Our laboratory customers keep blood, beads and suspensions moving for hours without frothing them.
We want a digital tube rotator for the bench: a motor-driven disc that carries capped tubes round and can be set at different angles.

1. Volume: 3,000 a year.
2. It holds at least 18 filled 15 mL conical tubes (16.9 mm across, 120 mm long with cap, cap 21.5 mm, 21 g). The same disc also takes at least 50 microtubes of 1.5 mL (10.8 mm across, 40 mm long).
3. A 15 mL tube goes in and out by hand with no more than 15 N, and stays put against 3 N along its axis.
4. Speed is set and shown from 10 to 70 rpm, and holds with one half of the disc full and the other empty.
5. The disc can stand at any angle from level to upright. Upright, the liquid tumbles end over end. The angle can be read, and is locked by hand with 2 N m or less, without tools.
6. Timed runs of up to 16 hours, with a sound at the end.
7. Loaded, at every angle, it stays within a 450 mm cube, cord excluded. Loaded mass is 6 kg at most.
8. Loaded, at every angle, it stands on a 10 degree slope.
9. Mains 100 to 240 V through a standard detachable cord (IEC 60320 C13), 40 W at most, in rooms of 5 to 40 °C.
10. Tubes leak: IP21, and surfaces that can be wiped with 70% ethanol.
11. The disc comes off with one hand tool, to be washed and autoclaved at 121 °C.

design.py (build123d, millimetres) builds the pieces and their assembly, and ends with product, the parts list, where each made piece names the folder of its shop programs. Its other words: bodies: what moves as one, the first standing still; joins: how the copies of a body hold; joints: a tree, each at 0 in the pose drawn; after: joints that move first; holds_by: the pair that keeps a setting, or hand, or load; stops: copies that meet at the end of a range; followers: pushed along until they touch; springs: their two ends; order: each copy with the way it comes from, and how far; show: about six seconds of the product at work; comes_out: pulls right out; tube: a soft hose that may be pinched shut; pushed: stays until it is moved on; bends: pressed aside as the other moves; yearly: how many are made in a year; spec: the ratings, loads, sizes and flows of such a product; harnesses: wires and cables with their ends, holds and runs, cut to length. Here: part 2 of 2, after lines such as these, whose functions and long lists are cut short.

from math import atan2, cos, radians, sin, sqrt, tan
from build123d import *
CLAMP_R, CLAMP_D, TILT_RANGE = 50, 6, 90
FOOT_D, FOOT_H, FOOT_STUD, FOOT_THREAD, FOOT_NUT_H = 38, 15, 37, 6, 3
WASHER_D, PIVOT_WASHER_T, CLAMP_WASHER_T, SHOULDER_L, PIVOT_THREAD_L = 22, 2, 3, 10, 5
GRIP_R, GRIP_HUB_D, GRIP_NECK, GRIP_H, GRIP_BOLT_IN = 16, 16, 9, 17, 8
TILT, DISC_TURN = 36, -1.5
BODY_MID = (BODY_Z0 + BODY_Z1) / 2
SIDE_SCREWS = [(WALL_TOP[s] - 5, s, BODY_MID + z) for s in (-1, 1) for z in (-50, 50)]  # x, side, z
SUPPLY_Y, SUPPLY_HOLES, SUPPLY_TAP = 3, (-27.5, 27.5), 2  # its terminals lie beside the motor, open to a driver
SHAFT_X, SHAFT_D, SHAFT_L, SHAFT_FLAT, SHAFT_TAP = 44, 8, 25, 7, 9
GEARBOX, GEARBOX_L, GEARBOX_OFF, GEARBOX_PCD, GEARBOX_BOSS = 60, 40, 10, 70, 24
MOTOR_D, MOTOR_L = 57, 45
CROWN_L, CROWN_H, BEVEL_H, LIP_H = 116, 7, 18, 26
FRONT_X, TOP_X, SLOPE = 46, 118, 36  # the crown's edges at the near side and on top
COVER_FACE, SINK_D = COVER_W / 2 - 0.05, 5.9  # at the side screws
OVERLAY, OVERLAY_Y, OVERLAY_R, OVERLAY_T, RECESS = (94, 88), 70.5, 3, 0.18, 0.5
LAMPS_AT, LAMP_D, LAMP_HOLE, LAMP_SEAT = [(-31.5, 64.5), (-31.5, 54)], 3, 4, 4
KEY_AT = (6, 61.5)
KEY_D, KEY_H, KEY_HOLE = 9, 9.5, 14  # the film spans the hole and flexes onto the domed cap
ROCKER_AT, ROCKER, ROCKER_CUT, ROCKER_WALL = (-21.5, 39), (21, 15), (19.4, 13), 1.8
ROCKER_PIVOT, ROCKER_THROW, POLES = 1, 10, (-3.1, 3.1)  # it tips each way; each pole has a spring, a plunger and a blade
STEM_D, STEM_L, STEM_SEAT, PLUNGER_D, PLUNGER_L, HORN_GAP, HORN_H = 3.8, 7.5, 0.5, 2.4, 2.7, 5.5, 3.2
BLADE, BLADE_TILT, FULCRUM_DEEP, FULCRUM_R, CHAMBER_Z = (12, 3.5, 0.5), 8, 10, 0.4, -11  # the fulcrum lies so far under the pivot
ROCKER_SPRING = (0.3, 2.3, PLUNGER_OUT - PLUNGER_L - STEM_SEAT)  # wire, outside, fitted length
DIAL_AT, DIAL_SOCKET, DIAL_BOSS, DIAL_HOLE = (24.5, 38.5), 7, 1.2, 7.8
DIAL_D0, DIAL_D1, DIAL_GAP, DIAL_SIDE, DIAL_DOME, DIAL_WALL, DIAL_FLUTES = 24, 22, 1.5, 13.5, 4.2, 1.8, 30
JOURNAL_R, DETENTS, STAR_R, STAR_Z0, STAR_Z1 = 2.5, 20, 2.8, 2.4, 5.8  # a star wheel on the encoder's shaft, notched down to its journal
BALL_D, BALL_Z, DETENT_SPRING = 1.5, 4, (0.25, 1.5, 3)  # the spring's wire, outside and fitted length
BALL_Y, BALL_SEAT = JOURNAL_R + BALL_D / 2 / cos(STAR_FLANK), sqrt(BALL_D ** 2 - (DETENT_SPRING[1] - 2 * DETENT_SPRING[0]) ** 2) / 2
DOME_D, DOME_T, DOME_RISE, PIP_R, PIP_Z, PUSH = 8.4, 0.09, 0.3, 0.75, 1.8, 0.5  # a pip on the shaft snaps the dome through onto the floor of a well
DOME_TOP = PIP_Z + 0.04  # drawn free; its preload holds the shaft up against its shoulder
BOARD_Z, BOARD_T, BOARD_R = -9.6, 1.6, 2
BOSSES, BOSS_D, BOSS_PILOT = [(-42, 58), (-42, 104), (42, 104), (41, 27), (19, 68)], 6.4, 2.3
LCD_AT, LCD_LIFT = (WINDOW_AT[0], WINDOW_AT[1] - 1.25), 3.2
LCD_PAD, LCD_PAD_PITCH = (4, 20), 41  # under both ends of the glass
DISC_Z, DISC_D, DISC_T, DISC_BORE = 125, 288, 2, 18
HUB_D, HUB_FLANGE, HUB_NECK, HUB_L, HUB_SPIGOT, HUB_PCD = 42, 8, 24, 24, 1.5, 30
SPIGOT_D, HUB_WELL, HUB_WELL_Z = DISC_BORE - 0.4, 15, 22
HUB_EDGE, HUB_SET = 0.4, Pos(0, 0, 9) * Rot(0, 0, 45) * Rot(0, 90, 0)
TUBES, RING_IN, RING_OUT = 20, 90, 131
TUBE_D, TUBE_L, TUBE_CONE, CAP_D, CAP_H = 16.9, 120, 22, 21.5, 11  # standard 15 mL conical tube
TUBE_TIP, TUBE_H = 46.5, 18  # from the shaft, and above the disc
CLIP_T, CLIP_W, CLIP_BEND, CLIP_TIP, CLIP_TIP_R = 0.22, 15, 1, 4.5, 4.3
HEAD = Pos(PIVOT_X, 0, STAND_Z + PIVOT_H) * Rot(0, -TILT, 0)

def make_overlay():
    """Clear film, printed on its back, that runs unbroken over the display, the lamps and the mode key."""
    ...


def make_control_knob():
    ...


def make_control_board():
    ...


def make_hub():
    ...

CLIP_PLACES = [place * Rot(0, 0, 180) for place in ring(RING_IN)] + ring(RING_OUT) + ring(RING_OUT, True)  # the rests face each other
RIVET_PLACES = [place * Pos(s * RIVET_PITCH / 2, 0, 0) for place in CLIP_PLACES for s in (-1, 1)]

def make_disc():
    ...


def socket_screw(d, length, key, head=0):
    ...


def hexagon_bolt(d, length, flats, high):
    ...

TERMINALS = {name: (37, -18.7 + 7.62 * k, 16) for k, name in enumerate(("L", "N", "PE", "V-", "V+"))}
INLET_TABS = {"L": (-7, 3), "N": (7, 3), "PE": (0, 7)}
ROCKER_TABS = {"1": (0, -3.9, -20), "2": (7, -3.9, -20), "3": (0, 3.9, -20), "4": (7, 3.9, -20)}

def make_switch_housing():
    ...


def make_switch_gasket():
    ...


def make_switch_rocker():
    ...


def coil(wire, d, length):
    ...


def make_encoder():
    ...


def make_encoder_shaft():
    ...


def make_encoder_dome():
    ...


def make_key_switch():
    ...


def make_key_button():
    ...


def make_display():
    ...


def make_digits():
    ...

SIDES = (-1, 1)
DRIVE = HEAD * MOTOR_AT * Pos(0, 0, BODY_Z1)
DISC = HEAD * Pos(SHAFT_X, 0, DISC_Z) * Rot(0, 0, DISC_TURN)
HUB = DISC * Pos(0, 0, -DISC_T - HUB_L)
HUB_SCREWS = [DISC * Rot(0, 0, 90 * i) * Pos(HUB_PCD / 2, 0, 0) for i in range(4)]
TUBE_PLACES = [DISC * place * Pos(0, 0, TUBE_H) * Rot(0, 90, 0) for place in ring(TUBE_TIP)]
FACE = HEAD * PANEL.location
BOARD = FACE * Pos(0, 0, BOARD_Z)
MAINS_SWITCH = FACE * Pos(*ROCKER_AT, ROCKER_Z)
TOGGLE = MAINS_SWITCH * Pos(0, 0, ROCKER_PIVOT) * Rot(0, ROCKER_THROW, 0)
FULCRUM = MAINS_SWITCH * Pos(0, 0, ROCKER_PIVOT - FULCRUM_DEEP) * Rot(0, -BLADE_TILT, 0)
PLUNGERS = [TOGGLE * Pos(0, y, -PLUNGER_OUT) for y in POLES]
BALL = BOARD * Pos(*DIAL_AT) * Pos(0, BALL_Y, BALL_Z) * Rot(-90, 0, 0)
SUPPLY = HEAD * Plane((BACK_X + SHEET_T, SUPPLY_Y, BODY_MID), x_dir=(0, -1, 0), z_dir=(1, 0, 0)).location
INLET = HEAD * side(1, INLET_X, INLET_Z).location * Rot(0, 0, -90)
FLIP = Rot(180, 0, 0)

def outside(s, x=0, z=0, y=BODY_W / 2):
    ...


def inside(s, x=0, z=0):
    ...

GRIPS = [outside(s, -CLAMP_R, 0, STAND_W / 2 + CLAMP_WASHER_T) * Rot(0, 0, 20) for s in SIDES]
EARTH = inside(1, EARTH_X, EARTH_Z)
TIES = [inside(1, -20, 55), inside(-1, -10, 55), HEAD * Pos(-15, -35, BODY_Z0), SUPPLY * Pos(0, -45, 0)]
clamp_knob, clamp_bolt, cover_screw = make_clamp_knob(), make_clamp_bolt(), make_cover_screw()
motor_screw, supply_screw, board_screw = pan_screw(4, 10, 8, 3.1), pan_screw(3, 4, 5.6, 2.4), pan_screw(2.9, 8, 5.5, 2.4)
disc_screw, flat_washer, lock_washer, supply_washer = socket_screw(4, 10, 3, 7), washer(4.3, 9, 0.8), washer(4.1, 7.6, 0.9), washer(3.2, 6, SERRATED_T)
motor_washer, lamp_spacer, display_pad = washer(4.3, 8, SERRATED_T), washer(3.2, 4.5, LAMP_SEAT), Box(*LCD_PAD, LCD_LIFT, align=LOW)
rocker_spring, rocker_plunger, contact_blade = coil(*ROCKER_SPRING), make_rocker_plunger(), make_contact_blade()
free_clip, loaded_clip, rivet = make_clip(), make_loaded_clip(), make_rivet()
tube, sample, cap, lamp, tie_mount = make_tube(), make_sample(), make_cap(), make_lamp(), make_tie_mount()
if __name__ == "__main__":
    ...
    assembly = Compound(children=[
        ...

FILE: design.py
        *[outside(s, x, z, COVER_FACE - 0.2) * cover_screw for x, s, z in SIDE_SCREWS],  # Cover screw
        FACE * make_overlay(),  # Overlay
        FACE * Pos(*ROCKER_AT, OVERLAY_T) * make_switch_gasket(),  # Switch gasket
        MAINS_SWITCH * make_switch_housing(),  # Mains switch
        TOGGLE * make_switch_rocker(),  # Rocker
        *[at * Pos(0, 0, PLUNGER_L) * rocker_spring for at in PLUNGERS],  # Rocker spring
        *[at * rocker_plunger for at in PLUNGERS],  # Rocker plunger
        *[FULCRUM * Pos(0, y, 0) * contact_blade for y in POLES],  # Contact blade
        BOARD * Pos(0, 0, -BOARD_T) * make_control_board(),  # Control board
        *[BOARD * Pos(*at, -BOARD_T) * FLIP * board_screw for at in BOSSES],  # Board screw
        *[BOARD * Pos(*LCD_AT) * Pos(s * LCD_PAD_PITCH / 2, 0) * display_pad for s in SIDES],  # Display pad
        BOARD * Pos(*LCD_AT) * make_display(),  # Display
        BOARD * Pos(*LCD_AT) * make_digits(),  # Digits
        *[BOARD * Pos(*at) * lamp_spacer for at in LAMPS_AT],  # Lamp spacer
        *[BOARD * Pos(*at) * lamp for at in LAMPS_AT],  # Lamp
        BOARD * Pos(*KEY_AT) * make_key_switch(),  # Key switch
        BOARD * Pos(*KEY_AT) * make_key_button(),  # Key button
        BOARD * Pos(*DIAL_AT) * make_encoder(),  # Encoder
        BOARD * Pos(*DIAL_AT) * make_encoder_shaft(),  # Encoder shaft
        BOARD * Pos(*DIAL_AT, DOME_TOP) * make_encoder_dome(),  # Encoder dome
        BALL * Sphere(BALL_D / 2),  # Detent ball
        BALL * Pos(0, 0, BALL_SEAT) * coil(*DETENT_SPRING),  # Detent spring
        FACE * Pos(*DIAL_AT, DIAL_GAP) * make_control_knob(),  # Control knob
        HUB * make_hub(),  # Hub
        HUB * HUB_SET * Pos(0, 0, SHAFT_FLAT - SHAFT_D / 2 + 8) * socket_screw(5, 8, 2.5),  # Set screw
        HUB * Pos(0, 0, HUB_WELL_Z) * lock_washer,  # Hub washer
        HUB * Pos(0, 0, HUB_WELL_Z + 0.9) * hexagon_bolt(4, 10, 7, 2.8),  # Hub screw
        DISC * Pos(0, 0, -DISC_T) * make_disc(),  # Disc
        *[at * flat_washer for at in HUB_SCREWS],  # Flat washer
        *[at * Pos(0, 0, 0.8) * lock_washer for at in HUB_SCREWS],  # Lock washer
        *[at * Pos(0, 0, 1.7) * disc_screw for at in HUB_SCREWS],  # Disc screw
        *[DISC * at * loaded_clip for at in CLIP_PLACES[:2 * TUBES]],  # Loaded clip
        *[DISC * at * free_clip for at in CLIP_PLACES[2 * TUBES:]],  # Clip
        *[DISC * at * Pos(0, 0, CLIP_T) * rivet for at in RIVET_PLACES],  # Rivet
        *[at * tube for at in TUBE_PLACES],  # Tube
        *[at * sample for at in TUBE_PLACES],  # Sample
        *[at * cap for at in TUBE_PLACES],  # Cap
    ])


# ---- Product

def at(place, *point):
    return [round(v, 3) for v in (place * Pos(*point or (0, 0, 0))).position]


def way(place, *direction):
    return [round(v, 6) for v in (Location((0, 0, 0), place.orientation) * Pos(*direction or (0, 0, 1))).position]


def copies(name, count, first=1):
    return [f"{name}-{i}" for i in range(first, count + 1)]


def put(names, place, direction=(0, 0, 1), travel=30):
    return {"put": [names] if isinstance(names, str) else names, "from": way(place, *direction), "travel": travel}


def made(folder, material, finish, **more):
    return {"folder": folder, "material": material, "finish": finish, **more}


def bought(name, material, finish, grams, *threads, **more):
    return {"bought": name, "material": material, "finish": finish, "grams": grams, **({"threads": list(threads)} if threads else {}), **more}


def thread(male, d, pitch, z0, z1, x=0, y=0):
    return {"male": male, "d": d, "pitch": pitch, "from": [x, y, z0], "to": [x, y, z1]}


WORLD, BLUE = Location(), "#44588f"
FOOT = "levelling foot, rubber 38 x 15, M6 stud"
MOTOR = "brushless gear motor 60 mm, 24 V 15 W, 36:1, 83 rpm, 1.4 N m, Hall sensors, shaft 8 with M4 end hole in two ball bearings"
SWITCH = "splash-proof rocker switch 21 x 15, 2-pole, 250 V 6 A, 4 N (springs 1.25 N/mm, free length 7.5), with panel gasket"
ENCODER = "rotary encoder 11 mm, shaft 20, push switch with snap dome 6 N, 20 detents of 10 N mm (spring 2.8 N/mm, free length 4.3)"
KEY = "tactile switch 6 x 6 with round cap, through-hole, 1.6 N"
DISPLAY = "reflective LCD panel 45 x 24, four digits, 12 pins, 3 V"
TUBE = "conical centrifuge tube 15 mL with screw cap, filled"
SQUARE = GEARBOX_PCD / 2 / sqrt(2)
TOWARD_COVER, DOWN = (1, 0, 0), (0, 0, -1)
LOAD = ("Tube", "Sample", "Cap")
CLIPS = copies("Loaded clip", 2 * TUBES) + copies("Clip", TUBES)
WALL_NUTS = {-1: ["Pivot nut-1", "Clamp nut-1", "Cover nut-1", "Cover nut-2"], 1: ["Pivot nut-2", "Clamp nut-2", "Cover nut-3", "Cover nut-4"]}
SOLDERED = ["Display-1", "Lamp-1", "Lamp-2", "Key switch-1", "Encoder-1"]
HOUSING = ["Chassis-1", "Drive plate-1", "Vent plate-1", *WALL_NUTS[-1], *WALL_NUTS[1], "Earth stud-1", "Earth washer-1", "Earth nut-1",
           "Power supply-1", "Mains inlet-1", "Gear motor-1", "Cover-1", "Overlay-1", "Lip gasket-1", "Switch gasket-1", "Mains switch-1", "Control board-1", "Digits-1", *SOLDERED,
           "Encoder dome-1", "Detent spring-1",
           *[c for name in ("Pivot spacer", "Pivot washer", "Pivot screw", "Clamp spacer", "Clamp washer", "Supply washer", "Supply screw", "Display pad", "Lamp spacer")
             for c in copies(name, 2)],
           *copies("Motor washer", 4), *copies("Motor screw", 4), *copies("Cover screw", 4), *copies("Board screw", len(BOSSES)), *copies("Tie mount", len(TIES))]
ROTOR = ["Motor shaft-1", "Hub-1", "Set screw-1", "Hub washer-1", "Hub screw-1", "Disc-1", *CLIPS, *copies("Rivet", len(RIVET_PLACES)), *[c for name in LOAD for c in copies(name, TUBES, 2)],
         *[c for name in ("Flat washer", "Lock washer", "Disc screw") for c in copies(name, 4)]]
CLAMPS = [(1, -1, "near clamp"), (2, 1, "far clamp")]
FIRST_TUBE = [["Loaded clip-1", "Tube-1"], [f"Loaded clip-{TUBES + 1}", "Tube-1"]]
PLUNGER_ON_BLADE = [[f"Rocker plunger-{i}", f"Contact blade-{i}"] for i in (1, 2)]
BALL_ON_STAR, DOME_ON_SHAFT = ["Detent ball-1", "Encoder shaft-1"], ["Encoder dome-1", "Encoder shaft-1"]
SWITCH_PARTS = ["Mains switch-1", "Rocker-1", "Switch gasket-1", *[c for name in ("Rocker spring", "Rocker plunger", "Contact blade") for c in copies(name, 2)]]
ENCODER_PARTS = ["Encoder-1", "Encoder shaft-1", "Encoder dome-1", "Detent ball-1", "Detent spring-1"]


def terminals(on, by, place, pins, out):
    """Single wire ends on a bought unit."""
    points = {name: at(place, *point) for name, point in pins.items()}
    return {"on": on, "by": by, "at": [sum(v) / len(points) for v in zip(*points.values())], "out": way(place, *out), "pins": points}


def tie(i, height):
    return {"tie": f"Tie mount-{i}", "at": at(TIES[i - 1], 0, 0, height), "along": way(TIES[i - 1], 1, 0, 0)}


MOTOR_WIRES = [("U", "AWG22 yellow", 0.8), ("V", "AWG22 green", 0.8), ("W", "AWG22 blue", 0.8), ("GND", "AWG26 black", 0.02), ("+5V", "AWG26 red", 0.02),
               ("HALL1", "AWG26 white", 0.002), ("HALL2", "AWG26 grey", 0.002), ("HALL3", "AWG26 orange", 0.002)]
HARNESSES = [  # all push-on receptacles are fully insulated
    {"name": "Mains", "after": "Mains inlet-1",
     "ends": {"inlet": terminals("Mains inlet-1", "flag", INLET, {name: (x, y, -30) for name, (x, y) in INLET_TABS.items()}, (0, -1, 0)),
              "switch": terminals("Mains switch-1", "spade 4.8", MAINS_SWITCH, ROCKER_TABS, DOWN),
              "supply": terminals("Power supply-1", "ferrule", SUPPLY, {name: TERMINALS[name] for name in ("L", "N", "PE")}, (1, 0, 0)),
              "earth": {"on": "Earth stud-1", "by": "ring M4", "at": at(EARTH), "out": way(EARTH, -1, 0, 0), "row": way(EARTH)}},
     "holds": {"t1": tie(1, 7.5), "t2": tie(2, 8), "t4": tie(4, 7.5),
               "y1": {"at": at(HEAD, 25, 70, 35), "along": way(HEAD, -1, 0, 1)}, "y2": {"at": at(HEAD, -55, -70, 62), "along": way(HEAD, 1, 0, 0)}},
     "runs": [["y1", 60, "earth"],
              *[{"via": via, "cover": "sleeve"} for via in (["inlet", 70, "y1"], ["y1", 55, "t1", 110, "t4", 85, "y2"], ["supply", 50, "y2"],
                                                            ["y2", 50, "t2", 120, at(HEAD, 5, -50, 22), "switch"])]],  # the slack is led away from motor and board
     "wires": [["L", "inlet.L", "switch.1", "0.75 mm2 brown", 0.4], ["L switched", "switch.2", "supply.L", "0.75 mm2 brown", 0.4],
               ["N", "inlet.N", "switch.3", "0.75 mm2 blue", 0.4], ["N switched", "switch.4", "supply.N", "0.75 mm2 blue", 0.4],
               ["PE", "inlet.PE", "earth.1", "0.75 mm2 green-yellow"], ["PE", "earth.1", "supply.PE", "0.75 mm2 green-yellow"]]},
    {"name": "Low voltage", "after": "Earth nut-1",
     "ends": {"supply": terminals("Power supply-1", "ferrule", SUPPLY, {name: TERMINALS[name] for name in ("V+", "V-")}, (1, 0, 0)),
              "board": {"board": "Control board-1", "ref": "J1"}},
     "holds": {"t3": tie(3, 6.5)},
     "runs": [{"via": ["supply", 95, "t3", 140, "board"], "cover": "sleeve"}],
     "wires": [["+24V", "supply.V+", "board.1", "AWG22 red", 0.9], ["GND", "supply.V-", "board.2", "AWG22 black", 0.9]]},
    {"name": "Motor lead", "after": "Motor screw-4",
     "ends": {"motor": {"on": "Gear motor-1", "by": "lead", "at": at(DRIVE, -20, GEARBOX_OFF, -GEARBOX_L - MOTOR_L), "out": way(DRIVE, *DOWN), "row": way(DRIVE, 0, 1, 0), "pitch": 1.6},
              "board": {"board": "Control board-1", "ref": "J2"}},
     "runs": [{"via": ["motor", 125, "board"], "cover": "sleeve"}],
     "wires": [[net, f"motor.{pin}", f"board.{pin}", size, amps] for pin, (net, size, amps) in enumerate(MOTOR_WIRES, 1)]},
]


def act(name, joint, grip, place, by, curve, hold="Stand-1"):
    return {"act": name, "joint": joint, "from": curve[0][0], "to": curve[-1][0], "grip": grip, "at": place, "hold": hold, "by": by, "curve": curve, "source": "worked"}


TUBE_MIDDLE = at(TUBE_PLACES[0], -TUBE_D / 2, 0, (RING_IN + RING_OUT) / 2 - TUBE_TIP)
LOBE, CLAMP_FACES = at(GRIPS[0], GRIP_R - 2, 0, GRIP_NECK + 3), [["Clamp washer-1", "Stand-1"], ["Clamp spacer-1", "Stand-1"]]
ACTS = [
    act("press a tube into its clips", "tube", "Tube-1", TUBE_MIDDLE, FIRST_TUBE, [[25, 0], [15, 0], [13, 6], [12, 11], [8, 8.5], [4, 3.5], [1, -1], [0, 6]], "Disc-1"),
    act("loosen a clamp", "near clamp", "Clamp knob-1", LOBE, CLAMP_FACES, [[0, 900], [30, 400], [60, 20], [180, 10]]),
    act("tilt the housing", "tilt", "Cover-1", at(HEAD, TOP_X + CROWN_H, 50, BODY_MID), [["Pivot spacer-1", "Stand-1"], "weight"],
        [[-TILT, 4], [0, -7], [24, -13], [TILT_RANGE - TILT, -18]]),
    act("tighten a clamp", "near clamp", "Clamp knob-1", LOBE, CLAMP_FACES, [[180, 10], [60, 20], [30, 600], [0, 1300]]),
    act("switch on", "power", "Rocker-1", at(MAINS_SWITCH, 6, 0, 2.5), [*copies("Rocker spring", 2), *PLUNGER_ON_BLADE],
        [[-2 * ROCKER_THROW, 3.9], [-12, 2.7], [-10, 1], [-8, -0.6], [0, -1.7]]),
    act("key press", "mode", "Key button-1", at(BOARD, *KEY_AT, KEY_H), ["the film through which it is pressed", "the switch's own dome"], [[0, 0.3], [0.12, 2.7], [0.2, 2.2], [0.25, 3.5]]),
    act("knob detent", "dial.turn", "Control knob-1", at(FACE, DIAL_AT[0] + DIAL_D1 / 2, DIAL_AT[1], DIAL_SIDE), ["Detent spring-1", BALL_ON_STAR],
        [[0, 0], [1, 10], [5, 6], [9, 2], [13, -1.5], [17, -5.5], [360 / DETENTS, 0]]),
    act("press the knob to start or stop", "dial.slide", "Control knob-1", at(FACE, *DIAL_AT, DIAL_GAP + DIAL_SIDE + DIAL_DOME), ["Encoder dome-1", "the rated push switch of the encoder"],
        [[0, 2.7], [0.14, 6.3], [0.26, 5], [0.39, 3], [PUSH, 5.8]]),
    act("lift a tube out of its clips", "tube", "Cap-1", at(TUBE_PLACES[0], CAP_D / 2, 0, TUBE_L - CAP_H / 2), FIRST_TUBE,
        [[0, 0], [1, 10], [6, 0.5], [11, -4], [15, 0], [25, 0]], "Disc-1"),
]

product = {
    "name": "Digital tube rotator",
    "yearly": 3000,
    "pieces": {
        "Stand": made("stand", "steel DC01", "black paint"),  # lies outside the earthed housing, and has no earth wire of its own
        "Chassis": made("chassis", "steel DC01", BLUE + " paint"),
        "Drive plate": made("drive_plate", "steel DC01", BLUE + " paint"),
        "Vent plate": made("vent_plate", "steel DC01", BLUE + " paint"),
        "Cover": made("cover", "ABS V0", BLUE + " plastic"),
        "Overlay": made("overlay", "PET", "#5c6fd8 clear", flexible=True),
        "Lip gasket": made("lip_gasket", "foam", "black rubber"),  # closed-cell EPDM, self-adhesive
        "Control knob": made("control_knob", "ABS", "#27458f plastic"),
        "Clamp knob": made("clamp_knob", "bakelite", "black plastic"),
        "Control board": made("control_board", "FR4", BLUE + " plastic"),
        "Hub": made("hub", "aluminium 6061-T6", "aluminium"),
        "Disc": made("disc", "aluminium 5052-H32", "aluminium"),
        "Clip": made("clip", "stainless spring steel 301", "stainless steel", flexible=True),
        "Loaded clip": made("loaded_clip", "stainless spring steel 301", "stainless steel", flexible=True),  # the Clip, from the same die, sprung open by a tube
        "Foot": bought(FOOT, "rubber", "black rubber", 18),
        "Foot stud": bought(FOOT, "steel", "zinc steel", 9, thread(True, FOOT_THREAD, 1, FOOT_H, FOOT_STUD)),
        "Foot nut": {"bought": "ISO4035 M6"},
        "Stand nut": {"bought": "CLINCH M6"},
        "Pivot nut": {"bought": "CLINCH M5"},
        "Clamp nut": {"bought": "CLINCH M6"},
        "Cover nut": {"bought": "CLINCH M3"},
        "Pivot screw": bought("pan head shoulder screw 8 x 10, M5 x 5, with locking patch", "stainless steel", "stainless steel", 8,
                              thread(True, 5, 0.8, -SHOULDER_L, -SHOULDER_L - PIVOT_THREAD_L)),
        "Pivot washer": bought("plastic washer 8.2 x 22 x 2, nylon", "PA6", "white plastic", 0.7),
        "Pivot spacer": bought("plastic spacer 8.2 x 22 x 5, nylon", "PA6", "white plastic", 1.9),
        "Clamp washer": bought("plastic washer 6.4 x 22 x 3, nylon", "PA6", "white plastic", 1.2),
        "Clamp spacer": bought("plastic spacer 6.4 x 22 x 5, nylon", "PA6", "white plastic", 2),
        "Clamp bolt": {"bought": "ISO4017 M6x25"},
        "Earth stud": {"bought": "STUD M4x12"},
        "Earth washer": bought("spring lock washer M4, DIN 127 B", "steel", "zinc steel", 0.2),
        "Earth nut": {"bought": "ISO4032 M4"},
        "Tie mount": bought("cable tie mount 19 x 19, self-adhesive", "PA6", "white plastic", 0.7),
        "Power supply": bought("enclosed power supply 100-240 V to 24 V 25 W, 1.1 A, 78 x 51 x 28", "aluminium", "aluminium", 170,
                               *[thread(False, 3, 0.5, 0, SUPPLY_TAP, x) for x in SUPPLY_HOLES]),
        "Supply washer": bought("serrated lock washer M3, DIN 6798 A", "steel", "zinc steel", 0.1),
        "Supply screw": {"bought": "ISO7045 M3x4"},  # goes as deep as the supply allows
        "Mains inlet": bought("IEC appliance inlet C14 with fuse 5 x 20 T1A, snap-in, 1.5 mm panel", "PA6", "black plastic", 17),  # takes a detachable cord
        "Gear motor": bought(MOTOR, "steel and aluminium", "grey paint", 800,
                             *[thread(False, 4, 0.7, 0, -12, x * SQUARE, y * SQUARE + GEARBOX_OFF) for x in SIDES for y in SIDES]),
        "Motor shaft": bought(MOTOR, "steel C45", "steel", 20, thread(False, 4, 0.7, SHAFT_L, SHAFT_L - SHAFT_TAP)),
        "Motor washer": bought("serrated lock washer M4, DIN 6798 A", "steel", "zinc steel", 0.2),  # on bare spots, they earth the motor through its screws
        "Motor screw": {"bought": "ISO7045 M4x10"},
        "Cover screw": bought("countersunk screw M3x6, cross recess, ISO 7046", "stainless steel", "stainless steel", 0.4, thread(True, 3, 0.5, -1.3, -6)),
        "Mains switch": bought(SWITCH, "PA6", "black plastic", 2.8),
        "Rocker": bought(SWITCH, "PA6", "black plastic", 0.9),
        "Rocker spring": bought(SWITCH, "spring steel", "steel", 0.035),
        "Rocker plunger": bought(SWITCH, "PA6", "white plastic", 0.018),
        "Contact blade": bought(SWITCH, "brass C260", "brass", 0.28),
        "Switch gasket": bought(SWITCH, "silicone", "black rubber", 0.05),
        "Board screw": {"bought": "TAPPING 2.9x8"},
        "Display": bought(DISPLAY, "glass", "#93b5a5 plastic", 7.3),
        "Digits": bought(DISPLAY, "polariser film", "black plastic", 0.01),
        "Lamp": bought("LED 3 mm red and green, two leads, 10 mA", "epoxy", "#b4dc28 plastic", 0.2),
        "Lamp spacer": bought("round spacer 3.2 x 4.5 x 4, nylon", "PA6", "black plastic", 0.04),
        "Display pad": bought("double-sided adhesive foam pad 20 x 4 x 3.2", "foam", "white plastic", 0.06),
        "Key switch": bought(KEY, "PA6", "black plastic", 0.25),
        "Key button": bought(KEY, "acetal (POM)", "#4a5cb4 plastic", 0.09),
        "Encoder": bought(ENCODER, "zinc steel", "zinc steel", 4.5),
        "Encoder shaft": bought(ENCODER, "aluminium", "aluminium", 1.4),
        "Encoder dome": bought(ENCODER, "stainless spring steel 301", "stainless steel", 0.04, flexible=True),
        "Detent ball": bought(ENCODER, "bearing steel 100Cr6", "steel", 0.014),
        "Detent spring": bought(ENCODER, "spring steel", "steel", 0.014),
        "Set screw": bought("flat point set screw M5x8 with locking patch", "steel", "blackened steel", 0.8, thread(True, 5, 0.8, 0, -8)),
        "Hub washer": bought("spring lock washer M4, DIN 127 B, stainless", "stainless steel", "stainless steel", 0.2),
        "Hub screw": {"bought": "ISO4017 M4x10", "finish": "stainless steel"},
        "Flat washer": {"bought": "ISO7089 M4", "finish": "stainless steel"},
        "Lock washer": bought("spring lock washer M4, DIN 127 B, stainless", "stainless steel", "stainless steel", 0.2),
        "Disc screw": {"bought": "ISO4762 M4x10", "finish": "stainless steel"},
        "Rivet": bought("blind rivet 2.4 x 8, dome, aluminium, multigrip 2 to 5, long mandrel 50", "aluminium", "aluminium", 0.2, set=True),  # one solid with the head of its mandrel
        "Tube": bought(TUBE, "PP", "light blue clear", 5.5, prop=True),
        "Sample": bought(TUBE, "dyed water", "#62c0f2 plastic", 14, prop=True),  # the user's liquid, which flows and isn't sold with the tube
        "Cap": bought(TUBE, "HDPE", "#1f7fe0 plastic", 1.3, prop=True),
    },
    "bodies": {
        "stand": ["Stand-1"], "housing": HOUSING, "rotor": ROTOR, "tube": [f"{name}-1" for name in LOAD],
        **{name: [f"Clamp knob-{i}", f"Clamp bolt-{i}"] for i, _, name in CLAMPS},
        "dial": ["Control knob-1", "Encoder shaft-1"], "rocker": ["Rocker-1", *copies("Rocker spring", 2)], "key": ["Key button-1"],
        "plungers": copies("Rocker plunger", 2), "blades": copies("Contact blade", 2), "ball": ["Detent ball-1"],
    },
    "joins": [
        ["Drive plate-1", "Chassis-1", "weld"], ["Vent plate-1", "Chassis-1", "weld"],  # laser-welded corner seams: tight all along the drive plate, stitched at the vent plate
        *[[c, "Stand-1", "press"] for c in copies("Stand nut", 4)],
        *[[c, "Chassis-1", "press"] for c in (*WALL_NUTS[-1], *WALL_NUTS[1], "Earth stud-1")],
        *[[f"Tie mount-{i}", on, "glue"] for i, on in enumerate(["Chassis-1", "Chassis-1", "Vent plate-1", "Chassis-1"], 1)],
        ["Mains inlet-1", "Chassis-1", "snap"], ["Mains switch-1", "Cover-1", "snap"],
        ["Overlay-1", "Cover-1", "glue"], ["Lip gasket-1", "Drive plate-1", "glue"],
        *[[c, on, "glue"] for c in copies("Display pad", 2) for on in ("Control board-1", "Display-1")],
        ["Digits-1", "Display-1", "glue"],
        *[[c, "Control board-1", "solder"] for c in SOLDERED],
        ["Control knob-1", "Encoder shaft-1", "press"],
        *[[f"Clamp knob-{i}", f"Clamp bolt-{i}", "overmould"] for i in (1, 2)],
        *[[f"Loaded clip-{i + k}", f"Tube-{i}", "snap"] for i in range(2, TUBES + 1) for k in (0, TUBES)],  # each comes out by hand, as the first does
    ],
    "joints": [
        {"name": "tilt", "type": "hinge", "on": "stand", "moves": "housing", "at": at(HEAD), "axis": [0, -1, 0], "range": [-TILT, TILT_RANGE - TILT],
         "after": {name: 180 for _, _, name in CLAMPS}, "holds_by": ["Clamp washer-1", "Stand-1"]},
        *[{"name": name, "type": "screw", "on": "housing", "moves": name, "at": at(outside(s, -CLAMP_R)), "axis": [0, s, 0], "pitch": 1, "range": [0, 7 * 360], "comes_out": True}
          for _, s, name in CLAMPS],
        # There is no brake: with the motor off only the gears' friction holds the disc, and a one-sided load turns it
        {"name": "spin", "type": "hinge", "on": "housing", "moves": "rotor", "at": at(DRIVE), "axis": way(DRIVE)},
        {"name": "tube", "type": "slide", "on": "rotor", "moves": "tube", "at": at(DISC, RING_OUT, 0, TUBE_H), "axis": way(DISC), "range": [0, 25],
         "comes_out": True, "holds_by": FIRST_TUBE[1]},  # both clips hold it
        {"name": "dial", "type": "turn-slide", "on": "housing", "moves": "dial", "at": at(FACE, *DIAL_AT, 0), "axis": way(FACE, *DOWN), "range": [0, PUSH],
         "holds_by": BALL_ON_STAR},
        {"name": "detent", "type": "slide", "on": "housing", "moves": "ball", "at": at(BALL), "axis": way(BALL), "range": [0, 0.2]},
        {"name": "power", "type": "hinge", "on": "housing", "moves": "rocker", "at": at(TOGGLE), "axis": way(FACE, 0, 1, 0), "range": [-2 * ROCKER_THROW, 0],
         "holds_by": PLUNGER_ON_BLADE[0]},
        {"name": "plungers", "type": "slide", "on": "rocker", "moves": "plungers", "at": at(PLUNGERS[0]), "axis": way(TOGGLE), "range": [0, 0.45]},
        {"name": "contacts", "type": "hinge", "on": "housing", "moves": "blades", "at": at(FULCRUM), "axis": way(FACE, 0, 1, 0), "range": [0, 2 * BLADE_TILT]},
        {"name": "mode", "type": "slide", "on": "housing", "moves": "key", "at": at(FACE, *KEY_AT, 0), "axis": way(FACE, *DOWN), "range": [0, 0.25]},
    ],
    "stops": [*[{"joint": "tilt", "at": end, "between": ["Clamp bolt-1", "Stand-1"]} for end in (-TILT, TILT_RANGE - TILT)],
              {"joint": "tube", "at": 0, "between": FIRST_TUBE[1]}],
    "followers": [{"joint": "contacts", "between": ["Contact blade-1", "Rocker-1"], "pushed": True}, {"joint": "plungers", "between": PLUNGER_ON_BLADE[0], "toward": -1},
                  {"joint": "detent", "between": BALL_ON_STAR, "toward": -1}],
    "springs": [*[{"copy": f"Rocker spring-{i}", "from": ["plungers", at(p, 0, 0, PLUNGER_L)], "to": ["rocker", at(p, 0, 0, PLUNGER_L + ROCKER_SPRING[2])]} for i, p in enumerate(PLUNGERS, 1)],
                {"copy": "Detent spring-1", "from": ["ball", at(BALL, 0, 0, BALL_SEAT)], "to": ["housing", at(BALL, 0, 0, BALL_SEAT + DETENT_SPRING[2])]}],
    "bends": [*FIRST_TUBE, DOME_ON_SHAFT],
    "harnesses": HARNESSES,
    "spec": {"mates": [["Hub-1", f"PCD {HUB_PCD}"]],
             "wetted": ["Tube-1", "Cap-1"], "meets": ["water", "ethanol"], "range_c": [5, 40], "rpm": 70,
             "volts": 230, "watts": 40, "ip": 21, "acts": ACTS},  # it takes 100 to 240 V, and the watts are its rating, not its draw
    "order": [
        {"put": ["Stand-1"]}, put(copies("Stand nut", 4), WORLD, DOWN, 10),
        {"group": "feet", "steps": [{"put": copies("Foot", 4) + copies("Foot stud", 4)}, put(copies("Foot nut", 4), WORLD)]},
        put("@feet", WORLD, DOWN),
        {"group": "housing", "steps": [
            {"put": ["Chassis-1"]},
            *[put(WALL_NUTS[s], inside(s), travel=10) for s in SIDES],
            put("Earth stud-1", outside(1), travel=15),
            put("Drive plate-1", HEAD), put("Vent plate-1", HEAD, DOWN),  # welded, and then coated as one
            *[put(f"Tie mount-{i + 1}", HEAD, TOWARD_COVER, 200) for i in range(len(TIES))],
            put("Power supply-1", HEAD, TOWARD_COVER, 200), *[put(copies(name, 2), SUPPLY, DOWN, 10) for name in ("Supply washer", "Supply screw")],
            put("Mains inlet-1", INLET, travel=40),
            put("Earth washer-1", EARTH), put("Earth nut-1", EARTH),
            {"put": ["Gear motor-1", "Motor shaft-1"], "path": [way(HEAD, 0, 0, -SHAFT_L - 2), way(HEAD, 120, 0, 0)]},  # its face is bedded in sealant
            put(copies("Motor washer", 4), HEAD), put(copies("Motor screw", 4), HEAD),
            put("Lip gasket-1", HEAD),
            {"group": "cover", "steps": [
                {"put": ["Cover-1"]}, put("Overlay-1", FACE),
                {"group": "board", "steps": [
                    {"put": ["Control board-1"]}, put(copies("Display pad", 2) + copies("Lamp spacer", 2), FACE), put(["Display-1", "Digits-1"], FACE), put(copies("Lamp", 2), FACE),
                    put(["Key switch-1", "Key button-1"], FACE), put(ENCODER_PARTS, FACE)]},
                put("@board", FACE, DOWN, 40), put(copies("Board screw", len(BOSSES)), FACE, DOWN, 15),
                put(SWITCH_PARTS, FACE), put("Control knob-1", FACE)]},
            {"put": ["@cover"], "path": [way(HEAD, 0, 0, 0.8), way(HEAD, 100, 0, 0)]},  # slid on clear of the gasket, then pressed down onto it
            put(copies("Cover screw", 2), outside(-1)), put(copies("Cover screw", 4, 3), outside(1)),
            put("Hub-1", HUB), put("Hub washer-1", HUB), put("Hub screw-1", HUB), put("Set screw-1", HUB * HUB_SET, travel=15)]},
        put("@housing", WORLD, travel=150),
        *[step for i, s, name in CLAMPS for step in (
            put(f"Pivot spacer-{i}", HEAD, DOWN, 60), put(f"Pivot washer-{i}", outside(s)), put(f"Pivot screw-{i}", outside(s)),
            put(f"Clamp spacer-{i}", WORLD, (-1, 0, 0), 60), put(f"Clamp washer-{i}", outside(s)),
            # The knob is moulded over its bolt, not pushed on
            {"group": name, "steps": [{"put": [f"Clamp bolt-{i}"]}, put(f"Clamp knob-{i}", outside(s))]}, put("@" + name, outside(s)))],
        {"group": "disc", "steps": [{"put": ["Disc-1"]}, put(CLIPS, DISC), put(copies("Rivet", len(RIVET_PLACES)), DISC, travel=40)]},
        put("@disc", DISC), *[put(copies(name, 4), DISC) for name in ("Flat washer", "Lock washer", "Disc screw")],
        put([c for name in LOAD for c in copies(name, TUBES)], DISC),  # by the user
    ],
    "show": [
        {"move": {"dial.turn": 120}, "seconds": 0.6}, {"light": True, "seconds": 0.2}, {"move": {"spin": 360}, "seconds": 1.8, "steady": True},
        {"move": {"near clamp": 180, "far clamp": 180}, "seconds": 0.4}, {"move": {"tilt": 46}, "seconds": 1},
        {"move": {"near clamp": 0, "far clamp": 0}, "seconds": 0.4}, {"move": {"spin": 720}, "seconds": 1.8, "steady": True},
    ],
}
